We've got enough small fabricators asking for the same thing that I want us to build it: a six-axis arc welding robot arm on its own stand, carrying its wire spool, feeder and torch. They weld brackets and frames in short runs and can't keep welders. Plan on 1,000 a year. I'd like the arm and stand to cost us about $14,000 to make, without cabinet, torch, feeder or wire.

Seams sit about 1 m off the floor. At that height the centre of the wrist has to get 1,250 mm out from the turning axis, and the arm has to swing through at least 300 degrees. The flange carries 5 kg; count an emergency stop as 150 N there. I want 120 degrees a second from the three big joints and 280 from the wrist. The wire should come back to the seam within 0.5 mm, whichever side it comes from. If the power goes, every joint stays put, and a fitter can free one joint at a time. It mustn't need homing after a weekend switched off.

The shops run from 5 to 45 °C, with spatter and grinding dust. The stand gets a floor patch of 850 by 650 mm, and everything together has to stay under 420 kg for the customers' hoists. Tool flange to ISO 9409-1-40-4-M6. The torch is a bought 350 A type (60% duty) with a 38 mm round barrel and a Euro connector. The bought four-roll feeder weighs 6 kg, and the 1.2 mm wire comes on 15 kg spools, 270 mm across, 100 wide, with a 52 mm bore. Our cabinet has the 400 V motor drives and 24 V; the welding supply stands on the floor beside the stand.

# The design

**Where the weight goes**

The arm's own weight matters more than the 5 kg payload. I estimate 67 kg acting at the elbow: 22 for its housing and small motors, 21 for upper arm and wrist, 11 for feeder and torch, 5 for payload, and half of a 16 kg lower arm. With a 600 mm lower arm leaning 70 degrees forward, that asks 67 x 9.81 x 0.564 = 371 Nm of the shoulder.

A motor at the elbow would be the simplest way to move the upper arm, but it adds 6.6 kg there before any gears. I put it on the turning frame instead. It turns a crank, and a 600 mm rod parallel to the lower arm works the elbow. The cost is a working range with forbidden corners. The rod's lever is 180 mm in mid-travel but only 69 mm at either end, so 910 Nm at peak can put 910 / 0.069 = 13.2 kN into it. Crank and rod are ductile iron.

Two springs beside the lower arm carry most of the weight once it leans far out. Each coil has 6.5 mm wire, a 66 mm outside and 12 turns, so about 7.0 N/mm. At full forward lean it is squeezed 165 mm and pulls 1,155 N on a 172 mm lever; the pair gives back 397 Nm. Without them, holding the arm would take 371 of the 455 Nm that its drive gives continuously. A larger shoulder motor would help too, but then the three main drives would no longer be alike.

Reach follows from 150 mm of shoulder offset, the 600 mm lower arm, and an upper arm 720 mm long and 120 mm above the elbow. A 600 mm pedestal puts the shoulder 1,075 mm above the floor, near seam height.

**One gear train, three times**

Precision reducers with almost no play are the obvious buy for axes 1 to 3. Against $14,000 I choose our own spur trains, the same in all three places: 3,000 sets a year justify hobbing and gear grinding. Two stages won't fit. They need 11.2:1 each, and at module 2.5 a 17-tooth pinion then needs a wheel 478 mm across. Three stages give 86 x 87 x 83 / 17³ = 126:1, with a last wheel of 215 mm pitch diameter.

A 4 Nm motor gives 4 x 126.4 x 0.9 = 455 Nm, and 910 at peak. The last pinion then sees 910 / 0.1075 = 8.5 kN over 28 mm of face, about 400 MPa at the tooth root, so the gears are case-hardened 16MnCr5. Flanks are ground after hardening, and eccentric bushes round the slow layshaft's bearings close the last two meshes. Four spring pins take 7.1 kN each from wheel to link and give to errors in their holes.

The turn has about 70 kg m² to move, by my estimate; at 455 Nm it reaches 120 degrees a second in 0.32 s. The elbow holds some 93 Nm of upper arm (21 kg at about 0.45 m). A stop's 150 N is three times the payload's weight; if the arm's weight triples too, that makes 279 Nm plus 150 N x 0.942 m = 141 Nm with the load at the torch clamp: 420 Nm, under half of the 910 at peak. The shoulder's load, tripled likewise, leaves 3 x 371 - 397 = 716 Nm beside its springs, also inside 910.

Frame, gear housings and case floor are ductile iron. The frame carries the whole arm; in the other two the largest tooth forces act close to the bearing seats, and seats that spread would open the meshes. Base, gear covers, lower arm, elbow housing, arm tube and wrist housing are aluminium A356. All are sand cast: at 1,000 a year a pattern and cores cost less than dies, and they allow closed boxes. Each casting needs draft and machining stock, with its seats bored afterwards.

**Turning without winding up the cables**

One crossed roller ring, 115 by 240 mm, carries the frame and leaves the middle open. The last gear of axis 1 stands still on a hollow shaft, and the train walks round it. That shaft has its own bearings in the frame, so a rigid tie to the base would fight the ring. A folded 2 mm steel membrane holds it against twist and gives to tilt.

An outside motor cable would hang in the spatter. Mine lies in the base as a rolling loop, a U of about 70 mm radius, and climbs through the shaft's 34 mm bore. From there it runs in closed sleeves through the lower arm to the hood behind the elbow.

**A slim wrist driven from behind**

Motors in the wrist would put 1.7 kg each at the far end. I set all three small motors behind the elbow, where they balance part of the upper arm. One turns the tube through two spur stages; the others drive a hollow shaft and a shaft inside it, then bevel and spur gears in the wrist.

Ratios of 57, 48 and 43 give 48, 41 and 23 Nm rated, the last held down for the final bevel pair. I take an emergency stop's 150 N at the torch clamp, 193 mm ahead of the wrist's centre and 112 mm off the flange axis. That asks up to 150 N x 223 mm = 33.5 Nm of roll and bend, and 150 N x 112 mm = 16.8 Nm of twist. The bend's motor also bears the twist's reaction: one force of 150 N, in its worst direction, asks 150 N x √(193² + 112² + 112²) mm = 37.5 Nm for both, within its 41 Nm rating.

The steel shafts run through an aluminium tube. Over its 434 mm, 30 K of warming opens 434 x 11e-6 x 30 = 0.14 mm. Both shafts are therefore located at the wrist, beside their bevel gears, and their rear ends are free.

**Wire, gas and current**

The spool sits on the right gear cover and turns with the frame, so the wire conduit never has to follow the full swing. The feeder rides above the elbow, which leaves about 1 m of torch cable; a feeder on the stand would push thin wire through a much longer one. Gas, current and control lines hang outside with slack for the turn. Hung 30 mm closer in, the current cable would pass the pedestal's edge by only 0.5 mm; as laid, it and the control line clear it by about 25 mm. A swing can still bring them against it, so the top plate's edges are rounded to 5 mm. The bracket clamps the torch's 38 mm barrel 112 mm off the flange axis.

The pedestal is welded S235 with 5 mm walls and weighs 117 kg. Walls of 12 mm would add 65 kg and take the total to 434, over the limit.

Motors, bearings, seals, feeder and torch are bought. Each motor has a spring brake that 24 V opens, and a resolver. A board in the base counts turns on a battery, and another has one brake button per joint. Most sheet parts are laser cut, and the motor hood is moulded PC-ABS.

**Putting it together**

The turning frame is built first, gears and all, and goes onto the base. The left gear housing, the lower arm with its crank, and the right housing follow. The crank's bearing sits in a carrier that floats until both shafts are bolted on, and is then clamped. The finished upper arm is hung on its pins, then come rod, springs and harness, and last pedestal and welding gear. Jacking holes lift the gear covers, the battery has its own hatch, and the connector plate can be laid aside to reach the boards.

**Against the brief**

Three changes required below before release are not yet in the model: it still has the play in the drives, and lacks the brakes' battery pack and a stop for the rod.

- Reach: met, 1,388 mm at 1 m height for the 1,250 asked.
- Swing: met by the joint, 340 degrees for 300; with the hanging welding lines fitted, to be tested.
- Payload: the drives meet 5 kg and 150 N; the structure is to be tested.
- Speed: met by each joint alone, at 120 and 280 degrees a second: at most 280 / 6 x 56.6 = 2,640 of the motors' 3,000 rpm. Missed in two combined moves, which the controller must slow: shoulder and elbow turning the same way share the 142 degrees a second of the elbow's motor, and bend and twist together at 280 in the worst sense would ask the twist motor for about 4,000 rpm against 3,000, or 4,400 with the roll added. Full speed in both would take an elbow motor of 240 / 6 x 126.4 = 5,056 rpm and a twist motor of 4,400: does the buyer need that, or is each joint alone enough?
- Wire within 0.5 mm: missed when the seam is approached from either side. I estimate up to 0.5 mrad of play in a main axis, 0.7 mm with the wire 1.4 m out, and 0.8 mm from the bend, whose small gears aren't ground. Before release, the drives of the main axes, the bend and the roll, which swings the wire too once the wrist is bent, must lose enough play that all of it together moves the wire less than 0.5 mm, and the cost must be set against the $14,000. From one side only, to be tested.
- Power loss: one button frees one motor's brake, but it needs 24 V, which the cabinet loses in a full power cut. A 24 V, 2 Ah battery pack must therefore be added to the box, for the shop to keep charged. Its plug takes the place of the cabinet's in the signal socket and feeds the brake buttons only: the brake relay's line must stay dead, or the arm would fall. A large motor's brake draws 0.4 A, so the pack can hold it open for 2 / 0.4 = 5 hours, and freeing one joint at a time will then be met. Brake holding and restart on the base's battery are to be tested; at the 10 mA allowed for, its 17 Ah last 1,700 hours, well past a weekend.
- Heat, spatter and dust: to be tested.
- Floor patch: met, 762 by 572 mm on 850 by 650.
- Mass: met on estimate, 225 + 117 + 27 = 369 kg, under 420.
- Flange, torch, feeder, spool and cabinet voltages: met, with four M6 on 40 mm, a 38 mm clamp, a 6 kg feeder with Euro socket, a 51.6 mm hub for the 52 mm bore, 400 and 24 V.
- 1,000 a year: the processes are chosen for it.
- $14,000: not costed. Shared gear trains, equal main motors and sand castings serve it; grinding six gears per train works against it. Quotes must settle it before release.

Two weak spots remain. The controller must keep axes 2 and 3 out of three corners, and no stop guards the rod from the turn motor: the frame needs one that catches it first. The torch's handle and hose also limit the wrist's bend on their side, to an angle still to be worked out and set in the controller.

design.py (build123d, millimetres) builds the pieces and their assembly, and ends with product, the parts list, where each made piece names the folder of its shop programs. Its other words: bodies: what moves as one, the first standing still; joins: how the copies of a body hold; joints: a tree, each at 0 in the pose drawn; loops: pins that close a linkage; couples: gears, screws, belts and cables; springs: their two ends; cables: drawn only; order: each copy with the way it comes from, and how far; show: about six seconds of the product at work; stands: false if it is held, hung or bolted down; mounted: what a wall, door or bench holds; yearly: how many are made in a year; spec: the ratings, loads, sizes and flows of such a product; drives: what moves each axis; tools: tool points with their payload; harnesses: wires and cables with their ends, holds and runs, cut to length; tolerances: datums, sizes and fits that matter, by piece. Part 1 of 5:

FILE: design.py
"""Six-axis arc welding robot with a parallel rod and two balancing springs, on its pedestal, with spool, feeder and torch.

Each link has its own frame: X forward, Y to the robot's left, Z up, with the arm in its zero pose.
"""
import math
from collections import defaultdict
from functools import cache

from build123d import *


def polar(radius, angle, about=(0, 0)):
    return about[0] + radius * math.cos(math.radians(angle)), about[1] + radius * math.sin(math.radians(angle))


def heading(a, b):
    return math.degrees(math.atan2(b[1] - a[1], b[0] - a[0]))


def meet(a, from_a, b, from_b):
    """The point at the two distances from a and b, on the right of the line from a to b."""
    gap = math.dist(a, b)
    return polar(from_a, heading(a, b) - math.degrees(math.acos((from_a**2 + gap**2 - from_b**2) / (2 * from_a * gap))), a)


def bolt_circle(diameter, count, start=0, about=(0, 0)):
    return [polar(diameter / 2, start + 360 * k / count, about) for k in range(count)]


def both_sides(*spots):
    return [(x, side * y) for x, y in spots for side in (1, -1)]


# Axes
PEDESTAL_H = 600
SHOULDER = (150, 475)
LOWER_ARM, ELBOW_RISE, UPPER_ARM, HAND = 600, 120, 720, 85
TAIL = (-180, -8)  # the rod's pin, from axis 2 on the crank and from axis 3 on the elbow
POSE = {"turn": -14, "shoulder": 8, "elbow": 32, "roll": -42, "bend": -18, "twist": 0}
TRAVEL = {"turn": (-170, 170), "shoulder": (-70, 70), "elbow": (-65, 70), "roll": (-150, 150), "bend": (-115, 115), "twist": (-300, 300)}
LEFT, RIGHT = 1, -1

# Shop practice
# Cap screws are of class 12.9; screws, nuts and locknuts are set with thread locker, which also seals those that enter a gear room.
# The gear rooms' joint faces, the output wheels' seats, the guide cap, the hood's rim and the connector plate are bedded in flange sealant.
# Axes 1 to 3 run in oil, in sealed rooms with an air space over it; elbow and wrist run in grease.
# Axis 1 is filled to 16 mm under its fillers' mouths; the upper bearing of its slow layshaft lies over the oil, and runs in grease of its own.
DRAFT, LEAD_IN, PRESS, SLIP, PILOT = 1.5, 0.5, 0.03, 0.04, 0.1
# The teeth of axes 1 to 3 are ground after hardening, to ISO 1328 grade 5, in one holding with their bores or journals.
# Wheels of module 1 have gaps too narrow for the grinder, so the spur teeth of axes 4 to 6 stay as hardened
# Eccentrics under each axis's last layshaft or idler close its meshes up to 0.01 at the tightest place.
BACKLASH = {2.5: 0.06, 1.5: 0.05, 1.25: 0.08, 1: 0.07}  # by module, with the eccentrics as drawn; a motor's mesh isn't set, so it has room for its seats' errors
GROWTH = 0.001  # the most that the quench adds to a size; the hob cuts teeth that aren't ground so much thinner
BEVEL_BACKLASH = 0.015  # off each tooth; bevel gears are lapped in pairs and shimmed
# An eccentric's angle is found with a slip-fit gauge copy; it is then pressed in at that angle, with retaining compound.
BUSHES, BUSH_FIT, BUSH_THROW, PIN_THROW = {"32005": 54, "6000": 33}, 0.04, 1, 1.5  # the bushes' outside, by bearing
SHIM = 0.5  # nominal; picked from the measured depths, to preload a pair of bearings
JOURNAL, BALL_SEAT, KEY_FIT, PINION_FIT = 0.02, 0.01, 0.02, 0.015  # m5 and M6 at a bearing's turning ring; P9 for a key; p5 in a motor's shaft or a bevel gear
MARK_D, MARK_DEPTH = 3.5, 2  # zero marks: two pits, one on each side of a joint, take a two-pin gauge in the zero pose
CLEARANCE = {3: 3.4, 4: 4.5, 5: 5.5, 6: 6.6, 8: 9, 10: 11, 16: 18.5}
CAP_HEAD = {3: (5.5, 2.5), 4: (7, 3), 5: (8.5, 4), 6: (10, 5), 8: (13, 6), 10: (16, 8), 16: (24, 14)}  # ISO 4762: head, key
BUTTON_HEAD = {4: (7.6, 2.2, 2.5), 5: (9.5, 2.75, 3), 6: (10.5, 3.3, 4)}  # ISO 7380: head, height, key
KEYS = {4: (4, 8, 2.2), 6: (6, 10, 3.5), 8: (7, 14, 4)}  # DIN 6885 A, by width: height, length, depth in the shaft (size 4 sits 0.3 high, for the hollow shaft's wall)

# Bearings and lip seals: bore, outside, width, grams
BEARINGS = {
    "32916": (80, 110, 20, 560), "32914": (70, 100, 20, 490), "32912": (60, 85, 17, 290), "32909": (45, 68, 15, 190), "32005": (25, 47, 15, 110),
    "22204": (20, 47, 18, 150), "71811": (55, 72, 9, 81), "7005": (25, 47, 12, 75), "3002": (15, 32, 13, 43), "6009": (45, 75, 16, 240), "6004": (20, 42, 12, 68),
    "6003": (17, 35, 10, 39), "6002": (15, 32, 9, 30), "6001": (12, 28, 8, 21), "6000": (10, 26, 8, 19), "6804": (20, 32, 7, 18), "6901": (12, 24, 6, 11), "6900": (10, 22, 6, 10),
}
SEALS = {"80x100": (80, 100, 10, 55), "45x60": (45, 60, 7, 16), "30x47": (30, 47, 7, 13), "30x40": (30, 40, 7, 8), "25x40": (25, 40, 5, 7), "55x63": (55, 63, 5, 7)}
SLEW, SLEW_SINK = (115, 240, 28), 8.6  # crossed roller ring of axis 1, size RU178
SLEW_INNER_BOLTS, SLEW_OUTER_BOLTS = bolt_circle(139, 12, 15), bolt_circle(217, 12, 15)

# The gear train of axes 1, 2 and 3, in its own frame: the output on Z, the motor along X, the gear room's floor at z = 0
PINION = 17
SLOW_MODULE, SLOW_TEETH, SLOW_FACE = 2.5, 86, (4, 32)
MID_MODULE, MID_TEETH, MID_FACE = 1.5, 87, (36, 52)
FAST_MODULE, FAST_TEETH, FAST_FACE = 1.25, 83, (56, 68)
MAIN_RATIO = SLOW_TEETH * MID_TEETH * FAST_TEETH / PINION**3
MOTOR_AT = (195, 0)
SLOW_AT = polar(SLOW_MODULE * (PINION + SLOW_TEETH) / 2, 15)
FAST_AT = meet(SLOW_AT, MID_MODULE * (PINION + MID_TEETH) / 2, MOTOR_AT, FAST_MODULE * (PINION + FAST_TEETH) / 2)
SLOW_THROW = 135  # the way its bushes' throw points: turned, they bring the slow layshaft toward both of its mates
SLOW_BUSH_AT = polar(-BUSH_THROW, SLOW_THROW, SLOW_AT)
OUTPUT_END, BOSS_END, PAD, FLOOR, JOINT, ROOF, MOTOR_PAD = -38, -33, -21, -9, 55, 70, 91
WHEEL_WEB, WHEEL_RECESS, UPPER_SEAT, OUTPUT_TOP, CABLE_BORE = 16, 186, 56, 80, 34
WHEEL_BORE, WHEEL_FIT = 50, 0.01  # a push fit, ground with the shaft's journals, centres the output wheel's teeth on the bearings
OUTPUT_BOLTS, DRIVE_PINS = bolt_circle(64, 8, 22.5), bolt_circle(64, 4)  # the four spring pins alone bear the peak torque, and give to their holes' errors
DRIVE_PIN_L, PIN_IN_WHEEL = 60, 6.5
DRIVE_PIN_END = SLOW_FACE[0] + PIN_IN_WHEEL - DRIVE_PIN_L
GREASE_RING_T = 0.3
BIG_MOTOR = dict(square=108, length=140, spigot=95, circle=115, screw=8, flange=12, shaft=24, nose=21, socket=14)  # IEC 60072 flange FF115
EGG, EGG_WALL = [(0, 0, 132), (146, 0, 118)], 16
COVER_BOLTS, COVER_SPOTS = (both_sides(*[polar(124 + out, a) for a in (164, 132, 100)], (73, 117.5 + out), *[polar(110 + out, a, EGG[1]) for a in (80, 42)]) for out in (0, 3.5))
COVER_DOWELS, COVER_JACKS = both_sides((40, 120.7)), both_sides((119, 113))  # M6 screws in the jacking holes lift the cover off
COVER_SEAT, COVER_WALL, PLUG_SEAT = 67, 8, 86
HUB_MARK = 62  # the angle of the zero marks of axes 2 and 3, clear of rib and lug
HOUSING_BLEND, RIB_R, RIB_T, RIB_SPAN = 20, 92, 9, (-10, 48)  # the curved rib on the left housing, in front of the arm's hub
OIL_PLUGS = [(-84, 0), *both_sides((160, 78))]
HOUSING_BOLTS, HOUSING_DOWELS = both_sides((112, 78), (160, 84), (192, 36)), both_sides((136, 86))

# Pedestal and base
TOP_PLATE, TOP_T, FOOT_T, SIDE_T, OVERHANG, FOOT_MARGIN = (-290, 372, 236), 20, 12, 5, 20, 50
BASE_R, BASE_RIM, BASE_SIDE, BASE_WALL = 232, 10, 90, 13
NECK_R, NECK_FOOT, NECK_TOP, SHELF = 130, 122, 166, 112
BOX_HALF, BOX_TOP, BOX_REAR, BOX_SLOPE = 150, 164, -380, 60
FOOT_H, FOOT_R = 42, 31
FEET = [(262, 0), *both_sides((-190, 195))]
STOP_PIN_AT, STOP_PIN_SEAT = (208, 0), 100
STOP_PIN_H, STOP_LUG = 80, (196, 220, 19)  # the lug under the frame's tail meets the pin just past the working range
STOP_SHANK = (25, 72)
BELLY_SCREWS = both_sides(polar(225.5, 35), polar(225.5, 100), (-330, 143))
PANEL = (264, 140, 4)  # connector plate on the rear slope
PANEL_SCREWS = both_sides((-122, 60), (0, 60), (122, 60))
# Heavy-duty housings of sizes 10B and 6B, so that neither cable fits the other's socket: place, screw centres, cut-out
SOCKETS = {"Panel socket": ((62, -22), 83, 66), "Signal socket": ((-62, -22), 70, 53)}
SOCKET_H, SOCKET_BACK = 28, 12
BUTTONS = [(-50 + 20 * k, 36) for k in range(6)]
BRAKE_BOARD, BRAKE_BOARD_AT, BRAKE_BOARD_HOLES = (150, 44), (0, 28), [(-69, 0), (0, 0), (69, 0)]
MEASURING_BOARD, MEASURING_BOARD_AT, MEASURING_BOARD_HOLES = (140, 90), (-225, 30, 136), both_sides((-64, 39), (0, 39), (64, 39))
HATCH_AT, HATCH, HATCH_CORNER, HATCH_RIM, GASKET_T = (-250, 82), (102, 44), 8, 14, 1.5  # the battery's hatch in the box's left wall
HATCH_SCREWS, BATTERY_SCREWS = ([(-x, 0), (x, 0)] for x in ((HATCH[0] + HATCH_RIM) / 2, 40))
# Earth points are masked from the paint
EARTH_BAR_AT, EARTH_BAR_SCREWS, EARTH_WAYS = (-220, -100), [(-50, 0), (50, 0)], [6 * k - 39 for k in range(14)]
EARTH_AT, PANEL_EARTH_AT, FRAME_EARTH_AT, ELBOW_EARTH_AT = (-186, -62), (94, 30), (-56, 110), (-48, 140)
OUTER_EARTH_AT, PEDESTAL_EARTH_AT = (-84, 44), (-266, 204)
TIE_MOUNT_H, TIE_SEAT, TIE_TUNNEL = 10, 2.5, (6.3, 8.3)
MOTOR_AMPS, BRAKE_AMPS = (3.2, 1), (0.4, 0.2)  # a large and a small motor
BOARD_T, BELLY_T, MEMBRANE_T, MEMBRANE_BEND, MEMBRANE_BORE = 1.6, 2, 2, 7, 40

# The harness crosses axis 1 in a rolling loop on the greased belly plate, between the base's wall and a drum that turns with the frame
LOOP_Z, LOOP_R, LOOP_START, LOOP_END = 27, 200, 135, 225  # the angles of its ties on the base and on the drum
BASE_TIE_AT = (*polar(LOOP_R, LOOP_START), LOOP_Z + 9 + TIE_MOUNT_H)
GUIDE_LINE, GUIDE_WALL = [(60, 13), (59, 72), (17, 120), (15.3, 294)], 2.5
GUIDE_SLOT = (12, 82, 50)  # from and to, in degrees past the tie, and its top
CAP_SEAT, CAP_D, CAP_FLANGE, CAP_H, CAP_HUB, BUSH_D = 281, 83, 4, 18, 46, 26
CAP_SCREWS, STEM_SCREW_Z = bolt_circle(73, 4, 70), 290
TRUNK_D, BRANCH_D = 15.6, 11.2  # the sleeved harness at axis 1 and at the hood

# Frame
CASE_Z, CASE_TOP = 195, 273
CASE_PLAN = [(158, -126, 22), (158, 126, 22), (-20, 108, 40), (-146, 0, 118), (-20, -108, 40)]  # its tail, with the motor of axis 1
CASE_BOLTS = both_sides((172, 40), (166, 134), (80, 140), (-15, 140), (-110, 121), polar(110, 125, (-146, 0)), polar(110, 162, (-146, 0)))
CASE_DOWELS = both_sides((35, 140))
PIN_SHANKS = {(6, 14): 7, (5, 10): 5, (4, 10): 6}  # how deep each size of locating pin is pressed in
DIAMOND_PRESS, DIAMOND_PLAY, DIAMOND_LAND = 0.03, 0.04, 1  # a diamond pin of 6 mm then takes 0.12 mm of error in the distance of its holes
CASE_PLUG, STOP_BLOCK = (-225, 58), (119, 135)
STOP_SPAN, STOP_TOP, STOP_RIB = (-50, 46), 373, (2, 26)  # the block meets the damper's whole side
PILLAR_FOOT, PILLAR_HEAD, PILLAR_TOP = (126, 177, -145, -84, 14), (150, 226, -186, -92, 7), 320  # the pillar leans out to the right housing's toe
PILLAR_FLANK = -167  # its outer side ends upright, under the housing's rim
TOE, TOE_GAP = (36, -175, 28), 2  # the toe's front runs toward this circle, given from axis 2
CHEEK_FIXTURE_HOLES = [(108, 388), (-18, 360)]  # the frame is clamped through them to face its left cheek
REAR_STOP_AT, REAR_STOP_TOP, REAR_BUFFER_D, REAR_BUFFER_H = (26, 71), 447, 50, 40  # the post whose buffer catches the lower arm just past its rear limit
CHEEK_IN, HOUSING_Y, MOTOR_DIP = 80, 117, 55
CHEEK_OUT = HOUSING_Y + PAD
SLEW_Z = CASE_Z + BOSS_END - SLEW[2]
SPRING_RISE, SPRING_Y, LUG_IN = 172, 118, 10  # the crank swings past between the arm and the right spring
EAR_SCREWS, EAR_T, EAR_W, EAR_BEND, EAR_LEAN, EAR_LEG, EAR_EYE = [(-12, 147), (12, 147)], 6, 46, 186, 35, 34, 22

# Lower arm, crank and rod
DRUM_R, DRUM_HALF, DRUM_BACK = 100, 58, 56
COLUMN, COLUMN_HALF, COLUMN_WALL, LEDGE = (-35, 50), 49, 9, 457
HEAD_R, HEAD_GAP, HEAD_HALF = 38, 15, 51
ARM_FIXTURE_HOLES = [(62, 30), (20, -58), (0, -555)]  # the arm is clamped through them for boring
HUB_Y = HOUSING_Y + OUTPUT_END
DAMPER, DAMPER_DIP, DAMPER_Y = (56, 54, 14), 13, -22
DAMPER_PAD, DAMPER_SLEEVE = 28, 7  # its screw clamps a steel sleeve, which takes the shear, onto a thick place of the drum
ROD_RELIEF = (169, 6, 50)  # the hollows for the rod's two eyes: distance from axes 2 and 3, depth and radius
ROD_REBATE = (-46, 3)  # in the drum's right wall, for the rod's shank while the elbow's buffers give: front edge and depth
CARRIER_D, CARRIER_T, CARRIER_FLOAT, CARRIER_WALL = 101, 18, 0.5, 10  # the crank's bearing finds its place in this carrier, which is then clamped
CARRIER_SCREWS, DRUM_IN = bolt_circle(88, 6, 30), DRUM_HALF - CARRIER_T - CARRIER_WALL
ELBOW_PIN_END, LOCK_SCREW_Y, SEAL_SLEEVE = 18, 27, 20  # the pin is pressed to its seat's floor, and a set screw in its groove keeps it there
ROD_Y, ROD_HALF, ROD_EYE, PIN_FACE, PIN_BACK = -20, 11, 31, -34, -64
ROD_FIXTURE_HOLES = [(0, 60), (0, LOWER_ARM - 60)]  # the rod is clamped through them for boring

# Balancing springs, along their own Z from the lower eye
CAN_D, CAN_WALL, CAN_FOOT, CAN, CAP_TOP, CAN_SPIGOT = 75, 2.5, 33, (41, 356), 392, 14
PULL_ROD, PISTON_T, ROD_END_NECK, ROD_END_L, JAM_NUT = 314, 10, 29, 63, 7
COIL = dict(wire=6.5, outer=66, active_coils=12, free_length=285)

# Elbow housing
ELBOW_IN, ELBOW_OUT, ELBOW_SEAT = 53, 97, 58
GEARBOX = [(-73, 70, 30), (73, 70, 30), (46, 176, 57), (-46, 176, 57)]
GEARBOX_WALL, GEARBOX_FRONT, GEARBOX_FLOOR, GEARBOX_REAR, PLATE_REAR, HOOD_END = 11, -90, -100, -165, -181, -368
BARREL_R, NOSE, NOSE_LIP, FRONT_SEAT = 70, 128, 137, 96
BROW, BROW_FRONT = [*GEARBOX[:2], (69, 178, 34), (-69, 178, 34)], -22  # the gear case runs on under a flat top, and steps down to the barrel
DOME_AT, DOME_R, DOME_END = (-66, 122), 44, 44
CHEEK_FLARE, CHEEK_WIDE = (46, 104), 118  # ahead of the springs' eyes, the cheeks widen into the buffers' lugs
ELBOW_PLUGS = [(78, 184), (-78, 184)]  # filler plugs, through whose holes the casting is clamped for boring
CAN_WAY_R, CAN_WAY_DROP, CAN_WAY_SLOPE = 44, 30, 9  # the hollow under each lug, into which the spring's can swings as the arm folds and leans back
BUFFERS_AT = [(135.5, 2), (-98, 8)]  # they meet the lower arm's ears just past each end of the working range
TAIL_FLAT = -200  # the casting stands on the tail's flat while its nose is bored
REST_PAD, REST_T, REST_W, REST_Y, REST_SPAN = 203, 5, 20, 48, (58, 212)
REST_BOLTS = [(70, REST_Y), (112, REST_Y)]
CLIP_BORE, CLIP_T, CLIP_W, CLIP_REACH, CLIP_POST, CLIP_TURN = 20, 2, 18, 28, 16, -38  # the torch cable's clip, on the bar's front screw
STAY_LINE, STAY_W, STAY_T, STAY_SCREWS = [(-135, 11), (-158, -9), (-170, -41), (-272, -95)], 16, 3, [(-141, 5.5), (-154, -6)]
STAY_EYE, FEEDER_EARTH_AT = 12, (-150, 24)
FEEDER_PAD, FEEDER_PAD_BOLTS = 241, both_sides((-150, 30), (-112, 30))
PLATE_BOLTS = [(side * y, z) for y, z in ((45, 45.5), (97.5, 72), (97.5, 160), (60, 225.5)) for side in (1, -1)]
PLATE_DOWELS = [(97.5, 140), (-97.5, 140)]
HOOD_SCREWS, HOOD_WALL, HOOD_GAP = (122, 174), 3, 0.4
GROMMET_AT, GROMMET_R, GROMMET_LIP = (11, -232), 14, 3

# The gears of axes 4, 5 and 6, the spur gears all of module 1
SMALL_PINION, SHIFT = 14, 0.4
ROLL_TEETH, LAY_TEETH, BEND_TEETH, TWIST_TEETH, IDLER_TEETH, RIM_TEETH = 132, 84, 126, 114, 62, 74
ROLL_RATIO, BEND_RATIO, TWIST_RATIO = (a * b / SMALL_PINION**2 for a, b in ((ROLL_TEETH, LAY_TEETH), (BEND_TEETH, RIM_TEETH), (TWIST_TEETH, RIM_TEETH)))
TUBE_AT = (0, ELBOW_RISE)
ROLL_MOTOR_AT = (0, ELBOW_RISE + 72)
LAY_AT = meet(TUBE_AT, (SMALL_PINION + ROLL_TEETH) / 2, ROLL_MOTOR_AT, (SMALL_PINION + LAY_TEETH) / 2)
LAY_THROW = heading(TUBE_AT, LAY_AT) - 90
LAY_BUSH_AT = polar(-BUSH_THROW, LAY_THROW, LAY_AT)
BEND_MOTOR_AT, TWIST_MOTOR_AT = (polar((SMALL_PINION + count) / 2, angle, TUBE_AT) for count, angle in ((BEND_TEETH, -30), (TWIST_TEETH, -150)))
SMALL_MOTOR = dict(square=60, length=132, spigot=50, circle=70, screw=5, flange=8, shaft=16, nose=17, socket=10)
BEVEL_MODULE, BEVEL_ROOT, BIG_BEVEL, SMALL_BEVEL, LAST_BEVEL = 2, 1.3, 30, 17, 19
BEVEL_FACE = {BIG_BEVEL: 7, SMALL_BEVEL: 7, LAST_BEVEL: 8}
BIG_BEVEL_BACK, SMALL_BEVEL_BACK, LAST_BEVEL_BACK = 36.5, 23, 28
HEX_FLATS, HEX_SPAN, HEX_PILOT = 14, (14.5, 23.5), 17  # the last pair drives through a hexagon, and is centred on a round seat behind it

# Upper arm and wrist; the wrist's frame has its origin where axes 4, 5 and 6 meet
TUBE_START, TUBE_D, TUBE_END_D, TUBE_WALL = 145, 126, 108, 7
TUBE_BOLTS = bolt_circle(102, 8, 22.5)
WRIST_REAR, WRIST_R, WRIST_HALF, COVER_T, WRIST_ROUND = -141, 57, 58, 10, 26
CHEEK_R, CHEEK_CROWN, CAP_LAND = 51, 73, 20  # each cover swells into a round cheek about axis 5
TUBE_END = UPPER_ARM + WRIST_REAR
FORK_HALF, FORK_FLOOR, SIDE_FLOOR, WRIST_FACE, FREE_FACE = 28.5, -66, 43, (44.5, 57), (48, 57)
CROSS_X = -104
IDLER_AT = meet((0, 0), (RIM_TEETH + IDLER_TEETH) / 2, (CROSS_X, 0), (IDLER_TEETH + SMALL_PINION) / 2)  # off the line, so that its pin's throw closes both meshes
IDLER_THROW = 175
IDLER_PIN_AT = polar(-PIN_THROW, IDLER_THROW, IDLER_AT)
SIDE_ROOM = [(0, 0, 39.5), (*IDLER_AT, 33.5), (CROSS_X, 0, 14)]
SIDE_SCREWS = [(44, 0), *both_sides(polar(44, 70), (-36, 42), (-103, 23))]
SIDE_DOWELS = [polar(44.5, 35), (-86, -29)]  # they keep the cover's bearing seat in line with the housing's
WRIST_BOLTS, WRIST_DOWELS = both_sides((-17, 42), (17, 42)), both_sides((0, 45))
TILT_HALF, TILT_R, TILT_NOSE, SPINDLE_SEAT = 27, 32, 64, 38
TILT_BORE, TILT_PILOT, TILT_JOURNAL, TILT_COLLAR, TILT_HEADS = 41.5, 23, 55, 59.5, 45.4
TILT_BOLTS, RETAINER_BOLTS = bolt_circle(48, 8, 22.5), bolt_circle(57, 4, 45)
FLANGE_D, FLANGE_RECESS, FLANGE_BOLTS, FLANGE_DOWEL = 50, 25, bolt_circle(40, 4, 45), (0, 20)  # ISO 9409-1-40-4-M6
BEND_SHAFT, TWIST_SHAFT = (-143, UPPER_ARM + CROSS_X - 27), (-173, UPPER_ARM + CROSS_X - 13)

# Welding equipment
SPOOL_D, SPOOL_W, SPOOL_BORE, SPOOL_Z, SPOOL_AT = 270, 100, 52, 140, (-14, 0)  # D270 spool
POST_D, POST_CIRCLE, POST_FLANGE, POST_TOP = 108, 92, 8, 33
POST_BOLTS = bolt_circle(POST_CIRCLE, 4, 45)
GUARD_R, GUARD_H, GUARD_T = 140, 31, 1.5
HOLDER, HOLDER_T, HOLDER_TURN, HOLDER_EYE = (-173, -143, -15, 72), 6, 180 - MOTOR_DIP, 125  # the conduit's holder behind the spool
GUIDE_D, GUIDE_HEAD, GUIDE_TAIL = 16, 10, 26  # the wire is live: an insulating guide leads it through the holder
TRAY, TRAY_T, TRAY_LIP = (-425, -92, -112, 95), 6, 46
FEEDER_BOLTS = [(x, y) for x in (-388, -172) for y in (-92, 84)]
FEEDER_Z = FEEDER_PAD + TRAY_T
WIRE_LINE, WELDING_AMPS = (38, FEEDER_Z + 38), 270  # the torch's 350 A at 60% duty, as it heats a cable
TORCH_RISE, TORCH_D, CLAMP_X, COLLAR_R, SLIT = 112, 38, (86, 130), 26, 2
BOSS_R, BOSS_L, BOSS_DROP, BOSS_SEAT, BRACKET_HALF = 33, 38, 6, 28, 12  # the bracket's round boss on the tool flange, and its arm
CLAMP_LUG, CLAMP_SCREW_Y = (40, 15), 31  # reach and half height of the clamp's lugs, on the far side
HANDLE_REAR, SWAN_START, SWAN_BEND, SWAN_ANGLE, SWAN_R, SWAN_LEG, NOZZLE_L = -82, 186, 200, 25, 150, 88, 134


# ---------------------------------------------------------------- sketches and features

def z_axis(x=0, y=0, on=Plane.XY):
    return Plane(on.from_local_coords((x, y, 0)), x_dir=on.x_dir, z_dir=on.z_dir)


def y_axis(x=0, z=0, side=LEFT):
    return Plane((x, 0, z), x_dir=(1, 0, 0), z_dir=(0, side, 0))


def x_axis(y=0, z=0):
    return z_axis(y, z, Plane.YZ)


def side_train(side):
    """The frame of the gear train of axis 2 (left) or axis 3 (right) on the turning frame."""
    x, z = polar(1, 180 + MOTOR_DIP)
    return Plane((SHOULDER[0], side * HOUSING_Y, SHOULDER[1]), x_dir=(x, 0, z), z_dir=(0, side, 0))


def on_train(side, x, z):
    """A place given from axis 2, in that gear train's frame."""
    return tuple(side_train(side).to_local_coords(Vector(SHOULDER[0] + x, 0, SHOULDER[1] + z)))[:2]


TURN_TRAIN = Plane((0, 0, CASE_Z), x_dir=(-1, 0, 0), z_dir=(0, 0, 1))
SLOPE_X, SLOPE_Z = polar(88, BOX_SLOPE, (BOX_REAR, BASE_RIM))
SLOPE = Plane((SLOPE_X, 0, SLOPE_Z), x_dir=(0, -1, 0), z_dir=(-math.sin(math.radians(BOX_SLOPE)), 0, math.cos(math.radians(BOX_SLOPE))))
BOARD_SEAT = Plane(MEASURING_BOARD_AT, x_dir=(0, 1, 0), z_dir=(0, 0, -1))
DRUM_FRONT = Plane(Rot(0, 90 + DAMPER_DIP, 0)).offset(DRUM_R)
DAMPER_SEAT = Plane(DRUM_FRONT.location * Rot(DRAFT, 0, 0) * Pos(0, DAMPER_Y))
HATCH_SEAT = Plane(Pos(HATCH_AT[0], BOX_HALF, BASE_RIM) * Rot(DRAFT, 0, 0) * Pos(0, 0, HATCH_AT[1] - BASE_RIM) * Rot(-90, 0, 0))


def belt(circles, grow=0.0):
    """The outline that a belt takes round circles (x, y, r), listed anticlockwise."""
    circles = [(x, y, r + grow) for x, y, r in circles]
    pairs = list(zip(circles, circles[1:] + circles[:1]))
    normals = [heading(a, b) - math.degrees(math.acos((a[2] - b[2]) / math.dist(a[:2], b[:2]))) for a, b in pairs]
    with BuildSketch() as sketch:
        with BuildLine():
            for (a, b), before, after in zip(pairs, normals[-1:] + normals, normals):
                ThreePointArc(polar(a[2], before, a), polar(a[2], before + (after - before) % 360 / 2, a), polar(a[2], after, a))
                Line(polar(a[2], after, a), polar(b[2], after, b))
        make_face()
    return sketch.sketch


def figure(*corners):
    """A closed figure through corners (x, y), or (x, y, r) where it is rounded."""
    with BuildSketch() as sketch:
        with BuildLine():
            Polyline([corner[:2] for corner in corners], close=True)
        make_face()
        for x, y, radius in (corner for corner in corners if len(corner) == 3):
            fillet(sketch.vertices().sort_by_distance((x, y, 0))[0], radius)
    return sketch.sketch


def oblong(x0, x1, y0, y1, radius=0):
    return figure(*[(x, y, radius) if radius else (x, y) for x, y in ((x0, y0), (x1, y0), (x1, y1), (x0, y1))])


def discs(spots, diameter):
    with BuildSketch() as sketch:
        with Locations(*spots):
            Circle(diameter / 2)
    return sketch.sketch


def hexagon(flats, turn=0):
    with BuildSketch() as sketch:
        RegularPolygon(flats / 2, 6, major_radius=False, rotation=turn)
    return sketch.sketch


def pad(sketch, start, end, on=Plane.XY, draft=0.0, mode=Mode.ADD):
    """Extrudes a sketch between two heights over a plane."""
    way = on.z_dir * math.copysign(1, end - start)
    faces = [face if face.normal_at().dot(way) > 0 else -face for face in (on.offset(start) * sketch).faces()]
    return extrude(faces, abs(end - start), dir=way, taper=draft, mode=mode)


def pocket(sketch, start, end, on=Plane.XY, draft=0.0):
    pad(sketch, start, end, on, draft, Mode.SUBTRACT)


def across(sketch, y0, y1, draft=0.0, mode=Mode.ADD):
    """Extrudes a side view, drawn in X and Z, from y0 to y1."""
    return pad(sketch, -y0, -y1, Plane.XZ, draft, mode)


def holes(spots, diameter, start, end, on=Plane.XY):
    pocket(discs(spots, diameter), start, end, on)


def counterbores(spots, screw, top, seat, end, on=Plane.XY):
    holes(spots, CAP_HEAD[screw][0] + 1.5, top, seat, on)
    holes(spots, CLEARANCE[screw], seat, end, on)


def turned(half_section, on=Plane.XY, mode=Mode.ADD):
    """Revolves a half section, drawn in radius and height, about a plane's normal."""
    revolve((on.location * Plane.XZ.location * half_section).faces(), Axis(on.origin, on.z_dir), mode=mode)


def stepped(start, steps, lead, inside, far_lead):
    """The half section of steps (diameter, up to), with a lead-in on each edge that stands out."""
    way, sign = math.copysign(1, steps[0][1] - start), -1 if inside else 1
    radii = [d / 2 for d, _ in steps]
    corners, z = [(0, start)], start
    for k, (d, end) in enumerate(steps):
        r = d / 2
        first = lead and (k == 0 or sign * (r - radii[k - 1]) > 1.5 * lead)
        last = lead and (far_lead if k == len(steps) - 1 else sign * (r - radii[k + 1]) > 1.5 * lead)
        corners += [(r - sign * lead, z), (r, z + way * lead)] if first else [(r, z)]
        corners += [(r, end - way * lead), (r - sign * lead, end)] if last else [(r, end)]
        z = end
    return figure(*corners, (0, z))


def shaft(start, *steps, on=Plane.XY, lead=LEAD_IN):
    turned(stepped(start, steps, lead, False, True), on)


def bore(start, *steps, on=Plane.XY, lead=LEAD_IN, through=False, then=None):
    """A stepped bore with lead-ins; then: a plain clearance (diameter, up to) behind it."""
    turned(stepped(start, steps, lead, True, through), on, Mode.SUBTRACT)
    if then:
        holes([(0, 0)], then[0], start, then[1], on)


def seat(bearing, mouth, way, on):
    """A blind seat for a bearing, or for its eccentric bush, whose floor clears the inner ring."""
    _, outside, width, _ = BEARINGS[bearing]
    bore(mouth, (BUSHES.get(bearing, outside), mouth + way * width), on=on, then=(outside - 5, mouth + way * (width + 1)))


def zero_mark(spot, outward=(0, 0, 1)):
    holes([(0, 0)], MARK_D, 2, -MARK_DEPTH, Plane(spot, z_dir=outward))


def hub_mark(radius, y):
    x, z = polar(1, HUB_MARK)
    zero_mark((radius * x, y, radius * z), (x, 0, z))


def level(part, height, axis=Axis.Z):
    """The edges that lie at one height."""
    k = tuple(axis.direction).index(1)
    return [e for e in part.edges() if all(abs(tuple(e @ t)[k] - height) < 1e-3 for t in (0, 0.4, 1))]


def blended(part, other, radius):
    """Two bodies as one casting, with a fillet where they meet."""
    whole = part + other
    return whole.fillet(radius, new_edges(part, other, combined=whole))


def teeth(module, count, shift=0.0):
    """A spur gear's outline, 20 degree involute, with a tooth on +X."""
    pitch, pressure = module * count / 2, math.radians(20)
    base, tip, root = pitch * math.cos(pressure), pitch + module * (1 + shift), pitch - module * (1.25 - shift)
    thick = module * (math.pi / 2 + 2 * shift * math.tan(pressure)) - BACKLASH[module] / 2
    foot = max(base, root)

    def half(r):
        roll = math.acos(min(base / r, 1))
        return math.degrees(thick / 2 / pitch + math.tan(pressure) - pressure - math.tan(roll) + roll)

    with BuildLine() as tooth:
        for side in (1, -1):
            for shares in ((0, 0.08, 0.3), (0.3, 0.6, 1)) if count < 20 else ((0, 0.5, 1),):
                ThreePointArc([polar(r, side * half(r)) for r in (foot + share * (tip - foot) for share in shares)])
            if foot > root:
                Line(polar(root, side * half(foot)), polar(foot, side * half(foot)))
        ThreePointArc(polar(tip, -half(tip)), (tip, 0), polar(tip, half(tip)))
        ThreePointArc(polar(root, half(foot)), polar(root, 180 / count), polar(root, 360 / count - half(foot)))
    return Face(Wire([edge.rotate(Axis.Z, 360 * k / count) for k in range(count) for edge in tooth.edges()]))


def key_outline(width, tight=0):
    with BuildSketch() as sketch:
        SlotOverall(KEYS[width][1] - tight, width - tight, rotation=90)
    return sketch.sketch


def keyseat(width, diameter, z, side=1):
    pocket(key_outline(width, KEY_FIT), side * (diameter / 2 - KEYS[width][2]), side * (diameter / 2 + 1), x_axis(0, z))


def keyway_top(width, diameter):
    return diameter / 2 + KEYS[width][0] - KEYS[width][2] + 0.2


def keyed_bore(diameter, width, start, end):
    bore(start, (diameter, end), through=True)
    pocket(oblong(0, keyway_top(width, diameter), -width / 2, width / 2), start, end)


def motor_bolts(motor, about=(0, 0), turn=45):
    return bolt_circle(motor["circle"], 4, turn, about)


def lower_seats(on, end):
    """The seats on the output side of a main gear train."""
    bore(0, (110, -20), (100, -31), on=on, then=(84, end))
    seat("32005", 0, -1, z_axis(*SLOW_BUSH_AT, on))
    seat("6002", 0, -1, z_axis(*FAST_AT, on))


def upper_seats(on):
    """The seats on the motor side of a main gear train."""
    seat("32005", ROOF, 1, z_axis(*SLOW_BUSH_AT, on))
    seat("6002", ROOF, 1, z_axis(*FAST_AT, on))
    bore(MOTOR_PAD, (BIG_MOTOR["spigot"], MOTOR_PAD - 5), (34, ROOF), on=z_axis(*MOTOR_AT, on))
    holes(motor_bolts(BIG_MOTOR, MOTOR_AT, 0), 8, MOTOR_PAD, MOTOR_PAD - 15, on)


SLOW_BOSS = 70
SEAT_BOSS = [(*SLOW_AT, SLOW_BOSS / 2), (*FAST_AT, 26), (*MOTOR_AT, 66)]


# ---------------------------------------------------------------- pedestal and base

def make_pedestal_top():
    x0, x1, half = TOP_PLATE
    with BuildPart() as top:
        pad(oblong(x0, x1, -half, half, 12), -TOP_T, 0)
        fillet(level(top.part, 0) + level(top.part, -TOP_T), 5)  # the hanging welding lines can touch these edges in a swing
        holes(FEET, 16, 0, -TOP_T)
        holes([PEDESTAL_EARTH_AT], 6, 0, -12)
    return top.part


def make_pedestal_foot():
    x0, x1, half = TOP_PLATE
    with BuildPart() as foot:
        pad(oblong(x0 - FOOT_MARGIN, x1 + FOOT_MARGIN, -half - FOOT_MARGIN, half + FOOT_MARGIN, 20), 0, FOOT_T)
        pocket(oblong(x0 + FOOT_MARGIN, x1 - FOOT_MARGIN, FOOT_MARGIN - half, half - FOOT_MARGIN, 20), 0, FOOT_T)
        holes(both_sides((x0 - 15, half + 15), (x1 + 15, half + 15)), 22, 0, FOOT_T)
    return foot.part


def pedestal_wall(width):
    with BuildPart() as wall:
        pad(oblong(-width / 2, width / 2, FOOT_T - PEDESTAL_H, -TOP_T), 0, SIDE_T)
    return wall.part


def make_pedestal_side():
    return pedestal_wall(TOP_PLATE[1] - TOP_PLATE[0] - 2 * OVERHANG)


def make_pedestal_end():
    return pedestal_wall(2 * (TOP_PLATE[2] - OVERHANG - SIDE_T))


def rear_box(inset):
    with BuildPart() as box:
        pad(oblong(BOX_REAR - 40, -100 - 2.4 * inset, inset - BOX_HALF, BOX_HALF - inset, 30 - inset), BASE_RIM, BOX_TOP - inset, draft=DRAFT)
        fillet(level(box.part, BOX_TOP - inset), 10 - inset / 2)
        split(bisect_by=SLOPE.offset(-inset), keep=Keep.BOTTOM)
    return box.part


def foot_outline(x, y):
    return belt([(x, y, FOOT_R), (0.8 * x, 0.72 * y, FOOT_R + 8)])


@cache
def base_body():
    with BuildPart() as body:
        turned(figure((0, BASE_RIM), (BASE_R, BASE_RIM), (BASE_R - 3, BASE_SIDE, 10), (NECK_R + 2, NECK_FOOT, 8), (NECK_R, NECK_TOP), (0, NECK_TOP)))
        add(rear_box(0))
        for foot in FEET:
            pad(foot_outline(*foot), BASE_RIM, FOOT_H, draft=3)
        pad(discs(FEET, 2 * FOOT_R - 6), BASE_RIM, 0, draft=3)
        pad(discs([STOP_PIN_AT], 38), BASE_SIDE - 4, STOP_PIN_SEAT + 4, draft=5)
    return body.part


def earth_bar_screws():
    return [(EARTH_BAR_AT[0] + x, EARTH_BAR_AT[1]) for x, _ in EARTH_BAR_SCREWS]


def hatch_outline(rim=0):
    x, y = HATCH[0] / 2 + rim, HATCH[1] / 2 + rim
    return oblong(-x, x, -y, y, HATCH_CORNER)


@cache
def base_room():
    inner = BASE_R - BASE_WALL
    with BuildPart() as room:
        turned(figure((0, BASE_RIM), (inner, BASE_RIM), (inner - 3, BASE_SIDE - 10, 6), (NECK_R - 6, SHELF - 1), (91, SHELF - 1), (89, NECK_TOP), (0, NECK_TOP)))
        add(rear_box(BASE_WALL))
        pad(oblong(-112, 112, -52, 52, 8), -BASE_WALL - 4, 0, SLOPE)
        pad(hatch_outline(), -BASE_WALL - 4, 0, HATCH_SEAT)
        pocket(discs(MEASURING_BOARD_HOLES, 9), -17, 0, BOARD_SEAT, 3)
        pocket(discs([*earth_bar_screws(), EARTH_AT], 14), BOX_TOP - 11, MEASURING_BOARD_AT[2], draft=3)
        pocket(belt([(*BASE_TIE_AT[:2], 15), (*polar(inner + 6, LOOP_START), 15)]), BASE_SIDE + 4, BASE_TIE_AT[2], draft=2)
        pocket(belt([(*STOP_PIN_AT, 27), (inner + 12, 0, 34)]), BASE_SIDE + 4, BASE_RIM + 4, draft=3)
    return room.part


def make_base():
    with BuildPart() as base:
        add(base_body())
        add(base_room(), mode=Mode.SUBTRACT)
        bore(NECK_TOP, (SLEW[1] + 0.1, SLEW_Z - MEMBRANE_T))
        counterbores(SLEW_OUTER_BOLTS, 8, SHELF - 2, SHELF, SLEW_Z)
        holes(FEET, 35, FOOT_H, FOOT_H - 2)
        holes(FEET, CLEARANCE[16], FOOT_H, 0)
        holes([STOP_PIN_AT], STOP_SHANK[0] + 4, STOP_PIN_SEAT + 6, STOP_PIN_SEAT)
        holes([STOP_PIN_AT], STOP_SHANK[0], STOP_PIN_SEAT, STOP_PIN_SEAT - STOP_SHANK[1] - 1)
        holes([BASE_TIE_AT[:2]], 6, BASE_TIE_AT[2], BASE_TIE_AT[2] + 11)
        holes(BELLY_SCREWS, 5, BASE_RIM, BASE_RIM + 12)
        holes(PANEL_SCREWS, 5, 0, -BASE_WALL, SLOPE)
        holes(MEASURING_BOARD_HOLES, 3, 0, -9, BOARD_SEAT)
        holes(HATCH_SCREWS, 5, 0, -9, HATCH_SEAT)
        holes([OUTER_EARTH_AT], 6, 0, -BASE_WALL, HATCH_SEAT)
        holes(earth_bar_screws(), 4, MEASURING_BOARD_AT[2], MEASURING_BOARD_AT[2] + 11)
        holes([EARTH_AT], 5, MEASURING_BOARD_AT[2], MEASURING_BOARD_AT[2] + 12)
        zero_mark((0, NECK_R, NECK_TOP - 6), (0, 1, 0))
    return base.part


def make_belly_plate():
    with BuildPart() as plate:
        with BuildSketch():
            Circle(BASE_R - 0.5)
            add(oblong(BOX_REAR + 2, 0, 0.5 - BOX_HALF, BOX_HALF - 0.5, 6))
            add(discs(FEET, 2 * FOOT_R + 16), mode=Mode.SUBTRACT)
        extrude(amount=BELLY_T)
        holes(BELLY_SCREWS, CLEARANCE[5], 0, BELLY_T)
    return plate.part


def brake_board_holes():
    return [(x + BRAKE_BOARD_AT[0], y + BRAKE_BOARD_AT[1]) for x, y in BRAKE_BOARD_HOLES]


def socket_screws(name):
    return both_sides(*[(side * SOCKETS[name][1] / 2, 16) for side in (-1, 1)])


def make_connector_plate():
    width, height, thick = PANEL
    with BuildPart() as plate:
        pad(oblong(-width / 2, width / 2, -height / 2, height / 2, 8), 0, thick)
        holes(PANEL_SCREWS, CLEARANCE[5], 0, thick)
        holes(BUTTONS, 7, 0, thick)
        holes([PANEL_EARTH_AT], 5, 0, thick)
        holes(brake_board_holes(), CLEARANCE[3], 0, thick)
        for name, ((x, y), _, cut_out) in SOCKETS.items():
            pocket(oblong(x - cut_out / 2, x + cut_out / 2, y - 18, y + 18, 3), 0, thick)
            holes(socket_screws(name), 4, 0, thick, z_axis(x, y))
    return plate.part


def make_battery_hatch():
    with BuildPart() as hatch:
        pad(hatch_outline(HATCH_RIM), 0, PANEL[2])
        holes(HATCH_SCREWS, CLEARANCE[5], 0, PANEL[2])
        holes(BATTERY_SCREWS, 4, 0, PANEL[2])
    return hatch.part


def make_hatch_gasket():
    with BuildPart() as gasket:
        pad(hatch_outline(HATCH_RIM) - hatch_outline(), 0, GASKET_T)
        holes(HATCH_SCREWS, CLEARANCE[5], 0, GASKET_T)
    return gasket.part


def make_stop_pin():
    """The fuse of axis 1: in an overrun at full speed its stem bends by 13 degrees at 8 kN, which the long shank's seat bears; it is then drawn and replaced."""
    d, depth = STOP_SHANK
    with BuildPart() as pin:
        shaft(-depth, (d + PRESS, 0), (d + 3, 3), (20, STOP_PIN_H))
        fillet(min(level(pin.part, 3), key=lambda edge: edge.length), 3)
        holes([(0, 52)], 5.5, -10, 10, Plane.XZ)  # for the puller
    return pin.part


def sheet_section(corners, thick, radius):
    """The section of a sheet whose middle runs through these corners, with one bend radius."""
    with BuildSketch() as sketch:
        with BuildLine() as middle:
            FilletPolyline(*corners, radius=radius)
        trace(middle.line, thick)
    return sketch.sketch


MEMBRANE_CROWN = CASE_Z + OUTPUT_END - SLEW_Z

MEMBRANE_LINE = [(0, MEMBRANE_CROWN), (46, MEMBRANE_CROWN), (56, -4), (80, -4), (87, 0), (119, 0)]


def make_membrane():
    """Ties the hollow shaft to the base: stiff in twist, while the fold in its brim gives way to tilt and offset"""
    with BuildPart() as membrane:
        turned(sheet_section(MEMBRANE_LINE, MEMBRANE_T, MEMBRANE_BEND))
        holes([(0, 0)], MEMBRANE_BORE, 0, 30)
        holes(OUTPUT_BOLTS, CLEARANCE[8], 0, 30)
        holes(DRIVE_PINS, 8, 0, 30)
        holes(SLEW_OUTER_BOLTS, CLEARANCE[8], -2, 2)
    return membrane.part


def make_clamp_ring():
    with BuildPart() as ring:
        shaft(0, (80, 17))
        bore(0, (CABLE_BORE, 17), lead=3, through=True)
        holes(OUTPUT_BOLTS + DRIVE_PINS, 8, 0, 17)
    return ring.part


@cache
def guide_form(inset):
    rim, shoulder, throat, top = ((r - inset, z) for r, z in GUIDE_LINE)
    drop = 0.4 * inset
    with BuildPart() as form:
        turned(figure((0, rim[1]), rim, (shoulder[0], shoulder[1] - drop, 15 - inset), (throat[0], throat[1] - drop, 25 + inset), top, (0, top[1])))
    return form.part


@cache
def guide_slot():
    first, last, top = GUIDE_SLOT
    r, rim = GUIDE_LINE[0]
    half = r * math.sin(math.radians(last - first) / 2)
    with BuildPart() as slot:
        pad(figure((-half - 2.5, rim), (half + 2.5, rim), (half - 1, top, 10), (1 - half, top, 10)), r / 2, r + 12, Plane(Rot(0, 0, (first + last) / 2) * Plane.YZ.location))
    return slot.part


def make_cable_guide():
    """Its stem takes the harness through the hollow shaft untwisted, and its drum winds the loop up"""
    with BuildPart() as guide:
        add(guide_form(0))
        add([guide_form(GUIDE_WALL), guide_slot()], mode=Mode.SUBTRACT)
        holes([(0, LOOP_Z - 6), (0, LOOP_Z + 6)], 5.5, 50, 62, Plane.YZ)  # for the tie
        holes([(0, STEM_SCREW_Z)], 4.1, -CAP_HUB / 2, CAP_HUB / 2, Plane.XZ)
    return guide.part


def make_guide_cap():
    """Shuts the bore of axis 1, bedded on the cast hub, and carries the cable guide, which the clamp ring centres"""
    r, top = GUIDE_LINE[-1]
    with BuildPart() as cap:
        shaft(CAP_SEAT, (CAP_D, CAP_SEAT + CAP_FLANGE), (CAP_HUB, CAP_SEAT + CAP_H))
        bore(CAP_SEAT, (2 * r + 0.5, top + 0.5), (BUSH_D, CAP_SEAT + CAP_H), through=True)
        holes(CAP_SCREWS, CLEARANCE[5], CAP_SEAT, CAP_SEAT + CAP_FLANGE)
        holes([(0, STEM_SCREW_Z)], 4, -CAP_HUB / 2, CAP_HUB / 2, Plane.XZ)
    return cap.part


# ---------------------------------------------------------------- frame and gear housings

@cache
def case_floor_body():
    with BuildPart() as body:
        pad(belt(CASE_PLAN), CASE_Z, CASE_Z + FLOOR, draft=DRAFT)
        turned(figure((0, FLOOR), (83, FLOOR), (81, BOSS_END), (0, BOSS_END)), TURN_TRAIN)
        turned(figure((NECK_R - 9, FLOOR), (NECK_R + 1, FLOOR), (NECK_R, NECK_TOP + 3 - CASE_Z), (NECK_R - 8, NECK_TOP + 3 - CASE_Z)), TURN_TRAIN)
        pad(discs([SLOW_AT], SLOW_BOSS), FLOOR, PAD, TURN_TRAIN, 5)
        pad(discs([FAST_AT], 58), FLOOR, PAD + 5, TURN_TRAIN, 5)
        pad(oblong(*STOP_LUG[:2], -STOP_LUG[2], STOP_LUG[2], 5), FLOOR, BOX_TOP + 5 - CASE_Z, TURN_TRAIN, 3)
    return body.part


def make_case_floor():
    with BuildPart() as floor:
        add(case_floor_body())
        shaft(BOSS_END + 1, (SLEW[0] - SLIP, BOSS_END - 3), on=TURN_TRAIN, lead=0)
        lower_seats(TURN_TRAIN, BOSS_END - 3)
        holes(SLEW_INNER_BOLTS, 8, BOSS_END, BOSS_END + 19, TURN_TRAIN)
        counterbores(CASE_BOLTS, 6, CASE_Z + FLOOR, CASE_Z + FLOOR + 1, CASE_Z)
        holes(CASE_DOWELS, 6, CASE_Z, CASE_Z + FLOOR)
        holes([CASE_PLUG], 17, CASE_Z + FLOOR, CASE_Z + FLOOR + 1)
        holes([CASE_PLUG], 10, CASE_Z, CASE_Z + FLOOR)
        zero_mark((0, NECK_R, NECK_TOP + 8), (0, 1, 0))
    return floor.part


ROOF_PLUGS, FRAME_TIES = both_sides((92, 50)), both_sides((-66, 62))


@cache
def frame_pillar():
    with BuildPart() as pillar:
        loft([(Plane.XY.offset(z) * oblong(*plan)).face() for z, plan in ((CASE_Z + 2, PILLAR_FOOT), (PILLAR_TOP, PILLAR_HEAD))], ruled=True)
        split(bisect_by=Plane.XZ.offset(-PILLAR_FLANK), keep=Keep.BOTTOM)
        fillet([edge for edge in level(pillar.part, PILLAR_FLANK, Axis.Y) if edge.center().Z < PILLAR_TOP - 1], 4)
    return pillar.part


@cache
def frame_body():
    with BuildPart() as cheeks:
        for side in (LEFT, RIGHT):
            pad(figure((side * CHEEK_IN, 250), (side * 160, 250), (side * 160, 290), (side * CHEEK_OUT, 290), (side * CHEEK_OUT, 460), (side * (CHEEK_IN + 4), 460)), -60, 200, Plane.YZ)
        across(figure((-38, 240), (200, 240), (200, 356), (42, 446, 16), (-8, 446, 10), (-34, 400, 30)), -170, 170, mode=Mode.INTERSECT)
        pad(figure((10, 262), (CHEEK_IN + 6, 262), (CHEEK_IN + 6, 364), (CHEEK_IN - 6, 364)), 164, 200, Plane.YZ)
        pad(belt(CASE_PLAN), CASE_Z, 470, draft=DRAFT, mode=Mode.INTERSECT)
    with BuildPart() as block:  # the shoulder's damper meets it just past the working range; its rib runs back to the hub, beside the way of the rod's eye
        pad(oblong(36, middle(STOP_BLOCK), *STOP_RIB), CASE_TOP - 1, STOP_TOP - 5, draft=DRAFT)
        across(figure((40, CASE_TOP - 1), (STOP_BLOCK[1], CASE_TOP - 1), (STOP_BLOCK[1], STOP_TOP), (STOP_BLOCK[0] - 4, STOP_TOP)), *STOP_RIB, mode=Mode.INTERSECT)
        pad(oblong(*STOP_BLOCK, *STOP_SPAN, 6), CASE_TOP - 1, STOP_TOP, draft=DRAFT)
    with BuildPart() as body:
        pad(belt(CASE_PLAN), CASE_Z, CASE_TOP, draft=DRAFT)
        fillet(level(body.part, CASE_TOP), 9)
        add(cheeks.part)
        add([block.part, frame_pillar()])
        pad(oblong(-30, 30, -30, 24, 16), CASE_TOP - 1, REAR_STOP_TOP, z_axis(*REAR_STOP_AT), DRAFT)
        pad(discs([(0, 0)], 94), CASE_Z + ROOF, CAP_SEAT, draft=5)
        pad(belt(SEAT_BOSS, 0.5), JOINT, MOTOR_PAD, TURN_TRAIN, DRAFT)
        for side in (LEFT, RIGHT):
            pocket(belt(EGG, 3), PAD, JOINT, side_train(side))
    return body.part


@cache
def frame_room():
    with BuildPart() as room:
        pad(belt(CASE_PLAN, -EGG_WALL + 1), CASE_Z, CASE_Z + 28, draft=DRAFT)
        pad(discs([(0, 0)], 229), CASE_Z, CASE_Z + 35, draft=DRAFT)
        pad(belt([(135, -42, 28), (135, 42, 28), (-146, 0, 102), ]), CASE_Z, CASE_Z + ROOF, draft=DRAFT)
        pad(discs([SLOW_AT], 143), 0, ROOF - 12, TURN_TRAIN, DRAFT)
        pocket(discs([(0, 0)], 92), ROOF, UPPER_SEAT, TURN_TRAIN, 5)
        pad(oblong(-54, -20, -8, 4, 3), UPPER_SEAT - 1, ROOF + 3, TURN_TRAIN, 3)  # between the cap's screws; lets the air out from over the output bearing, so that the oil rises into it
    return room.part


def make_frame():
    with BuildPart() as frame:
        add(frame_body())
        add(frame_room(), mode=Mode.SUBTRACT)
        bore(UPPER_SEAT, (68, UPPER_SEAT + 15), (60, OUTPUT_TOP + 1), on=TURN_TRAIN, then=(CABLE_BORE + 6, CAP_SEAT - CASE_Z))
        upper_seats(TURN_TRAIN)
        holes([SLOW_BUSH_AT], 6, MOTOR_PAD, ROOF, TURN_TRAIN)  # for the grease nipple
        holes(CAP_SCREWS, 5, CAP_SEAT, CAP_SEAT - 10, Plane(Rot(0, 0, LOOP_END)))
        holes([FRAME_EARTH_AT], 5, CASE_TOP, CASE_TOP - 12)
        holes(CASE_BOLTS, 6, CASE_Z, CASE_Z + 15)
        holes(CASE_DOWELS, 6, CASE_Z, CASE_Z + 9)
        holes(ROOF_PLUGS, 10, CASE_TOP, CASE_Z + ROOF)
        holes(FRAME_TIES, 6, CASE_TOP, CASE_Z + ROOF)
        holes(CHEEK_FIXTURE_HOLES, CLEARANCE[8], -CHEEK_OUT, CHEEK_OUT, Plane.XZ)
        holes([REAR_STOP_AT], 10, REAR_STOP_TOP, REAR_STOP_TOP - 23)
        for side in (LEFT, RIGHT):
            holes(HOUSING_BOLTS, 10, PAD, PAD - 17, side_train(side))
            holes(HOUSING_DOWELS, 6, PAD, PAD - 8, side_train(side))
    return frame.part


def housing_shell(circles):
    with BuildPart() as shell:
        pad(belt(circles), JOINT, FLOOR, draft=DRAFT)
        fillet(level(shell.part, FLOOR), HOUSING_BLEND)
    return shell.part


def housing_toe():
    """The right housing's front runs straight down to the frame's pillar."""
    sole = PILLAR_TOP + TOE_GAP - SHOULDER[1]
    with BuildPart() as toe:
        add(housing_shell([(0, 0, EGG[0][2] - 0.2), (*on_train(RIGHT, *TOE[:2]), TOE[2])]))
        pad(figure(*[on_train(RIGHT, x, z) for x, z in ((10, sole), (150, sole), (150, 0), (10, 0))]), JOINT, FLOOR, draft=DRAFT, mode=Mode.INTERSECT)
    return toe.part


@cache
def housing_body(side):
    with BuildPart() as body:
        add(housing_shell(EGG))
        if side == RIGHT:
            add(housing_toe())
        pad(belt([(110, -82, 15), (162, -88, 15), (200, -40, 15), (200, 40, 15), (162, 88, 15), (110, 82, 15)], 0.5), FLOOR + 4, PAD, draft=5)
        pad(discs([SLOW_AT], SLOW_BOSS), FLOOR, PAD, draft=5)
        pad(discs([(0, 0)], 132), FLOOR, BOSS_END, draft=5)
        lug = [(*on_train(side, x, z), r) for x, z, r in ((0, SPRING_RISE, 21), (17, 122, 8), (-17, 122, 8))]
        pad(belt(lug[::side]), JOINT, LUG_IN, draft=DRAFT)
        if side == LEFT:
            section = figure((RIB_R - RIB_T - 1, FLOOR), (RIB_R - RIB_T, BOSS_END, 2), (RIB_R, BOSS_END, 2), (RIB_R + 1, FLOOR))
            with BuildPart():
                turned(section)
                pad(figure((0, 0), *[on_train(side, *polar(2 * RIB_R, angle)) for angle in RIB_SPAN]), FLOOR, BOSS_END, draft=DRAFT, mode=Mode.INTERSECT)
    return body.part


@cache
def housing_room():
    with BuildPart() as room:
        pad(belt(EGG, -EGG_WALL), JOINT, 0, draft=DRAFT)
        fillet(level(room.part, 0), 3)
    return room.part


def gear_housing(side):
    with BuildPart() as housing:
        add(housing_body(side))
        add(housing_room(), mode=Mode.SUBTRACT)
        lower_seats(Plane.XY, BOSS_END)
        counterbores(HOUSING_BOLTS, 10, 0, -1, PAD)
        holes(HOUSING_DOWELS, 6, PAD, PAD + 9)
        holes(COVER_BOLTS, 6, JOINT, JOINT - 16)
        holes(COVER_DOWELS, 6, JOINT, JOINT - 8)
        holes([on_train(side, *spot) for spot in EAR_SCREWS], 8, JOINT, JOINT - 17)
        bore(JOINT, (25, JOINT - 4), (20, LUG_IN), on=z_axis(*on_train(side, 0, SPRING_RISE)))
        zero_mark((*on_train(side, *polar(64.5, HUB_MARK)), BOSS_END + 6), (*on_train(side, *polar(1, HUB_MARK)), 0))
    return housing.part


def make_left_housing():
    return gear_housing(LEFT)


def make_right_housing():
    return gear_housing(RIGHT)


@cache
def gear_cover_room():
    ceiling = MOTOR_PAD - COVER_WALL
    with BuildPart() as room:
        pad(belt(EGG, -EGG_WALL), JOINT, ceiling, draft=DRAFT)
        fillet(level(room.part, ceiling), 12)
        pocket(belt(SEAT_BOSS, 1), ceiling, ROOF, draft=5)
        pocket(discs([(-8, 0)], 130), ceiling, ROOF + 2, draft=5)
        pocket(discs([(0, 0)], 92), ceiling, UPPER_SEAT, draft=5)
        pocket(discs(OIL_PLUGS, 32), ceiling, ROOF + 3, draft=5)
    return room.part


@cache
def gear_cover_body():
    with BuildPart() as body:
        pad(belt(EGG), JOINT, MOTOR_PAD, draft=DRAFT)
        fillet(level(body.part, MOTOR_PAD), 30)
        pad(discs([MOTOR_AT], 135), JOINT, MOTOR_PAD, draft=DRAFT)
    return body.part


def make_gear_cover():
    with BuildPart() as cover:
        add(gear_cover_body())
        add(gear_cover_room(), mode=Mode.SUBTRACT)
        bore(UPPER_SEAT, (68, UPPER_SEAT + 15), (60, OUTPUT_TOP + 1))
        upper_seats(Plane.XY)
        holes(COVER_SPOTS, 18, MOTOR_PAD, COVER_SEAT)
        holes(COVER_BOLTS, CLEARANCE[6], COVER_SEAT, JOINT)
        holes(COVER_DOWELS, 6, JOINT, JOINT + 9)
        holes(COVER_JACKS, 9, MOTOR_PAD, COVER_SEAT)
        holes(COVER_JACKS, 6, COVER_SEAT, JOINT)
        holes(OIL_PLUGS, 17, MOTOR_PAD, PLUG_SEAT)
        holes(OIL_PLUGS, 10, PLUG_SEAT, ROOF)
        holes(POST_BOLTS, 6, MOTOR_PAD, MOTOR_PAD - 12, z_axis(*SPOOL_AT))
    return cover.part


EAR_LINE = [(EAR_T / 2, 136), (EAR_T / 2, EAR_BEND), polar(EAR_LEG + EAR_W / 2, 90 - EAR_LEAN, (EAR_T / 2, EAR_BEND))]


def make_lifting_ear():
    leaning = Plane(Pos(0, *EAR_LINE[1]) * Rot(90 - EAR_LEAN, 0, 0))
    with BuildPart() as ear:
        pad(sheet_section(EAR_LINE, EAR_T, 2 * EAR_T), -EAR_W / 2, EAR_W / 2, Plane.YZ)
        with BuildSketch(leaning):
            add(oblong(-EAR_W, EAR_W, EAR_LEG, EAR_LEG + EAR_W))
            add(discs([(0, EAR_LEG)], EAR_W), mode=Mode.SUBTRACT)
            add(discs([(0, EAR_LEG + 2)], EAR_EYE))
        extrude(amount=EAR_T, both=True, mode=Mode.SUBTRACT)
        holes(EAR_SCREWS, CLEARANCE[8], 0, -EAR_T, Plane.XZ)
    return ear.part


# ---------------------------------------------------------------- lower arm, crank and rod

def damper_outline():
    return oblong(-DAMPER[0] / 2, DAMPER[0] / 2, -DAMPER[1] / 2, DAMPER[1] / 2, 6)


def rod_hollows(wall=0):
    along, depth, radius = ROD_RELIEF
    return discs([(COLUMN[0] + depth - radius, z) for z in (along, LOWER_ARM - along)], 2 * (radius + wall))
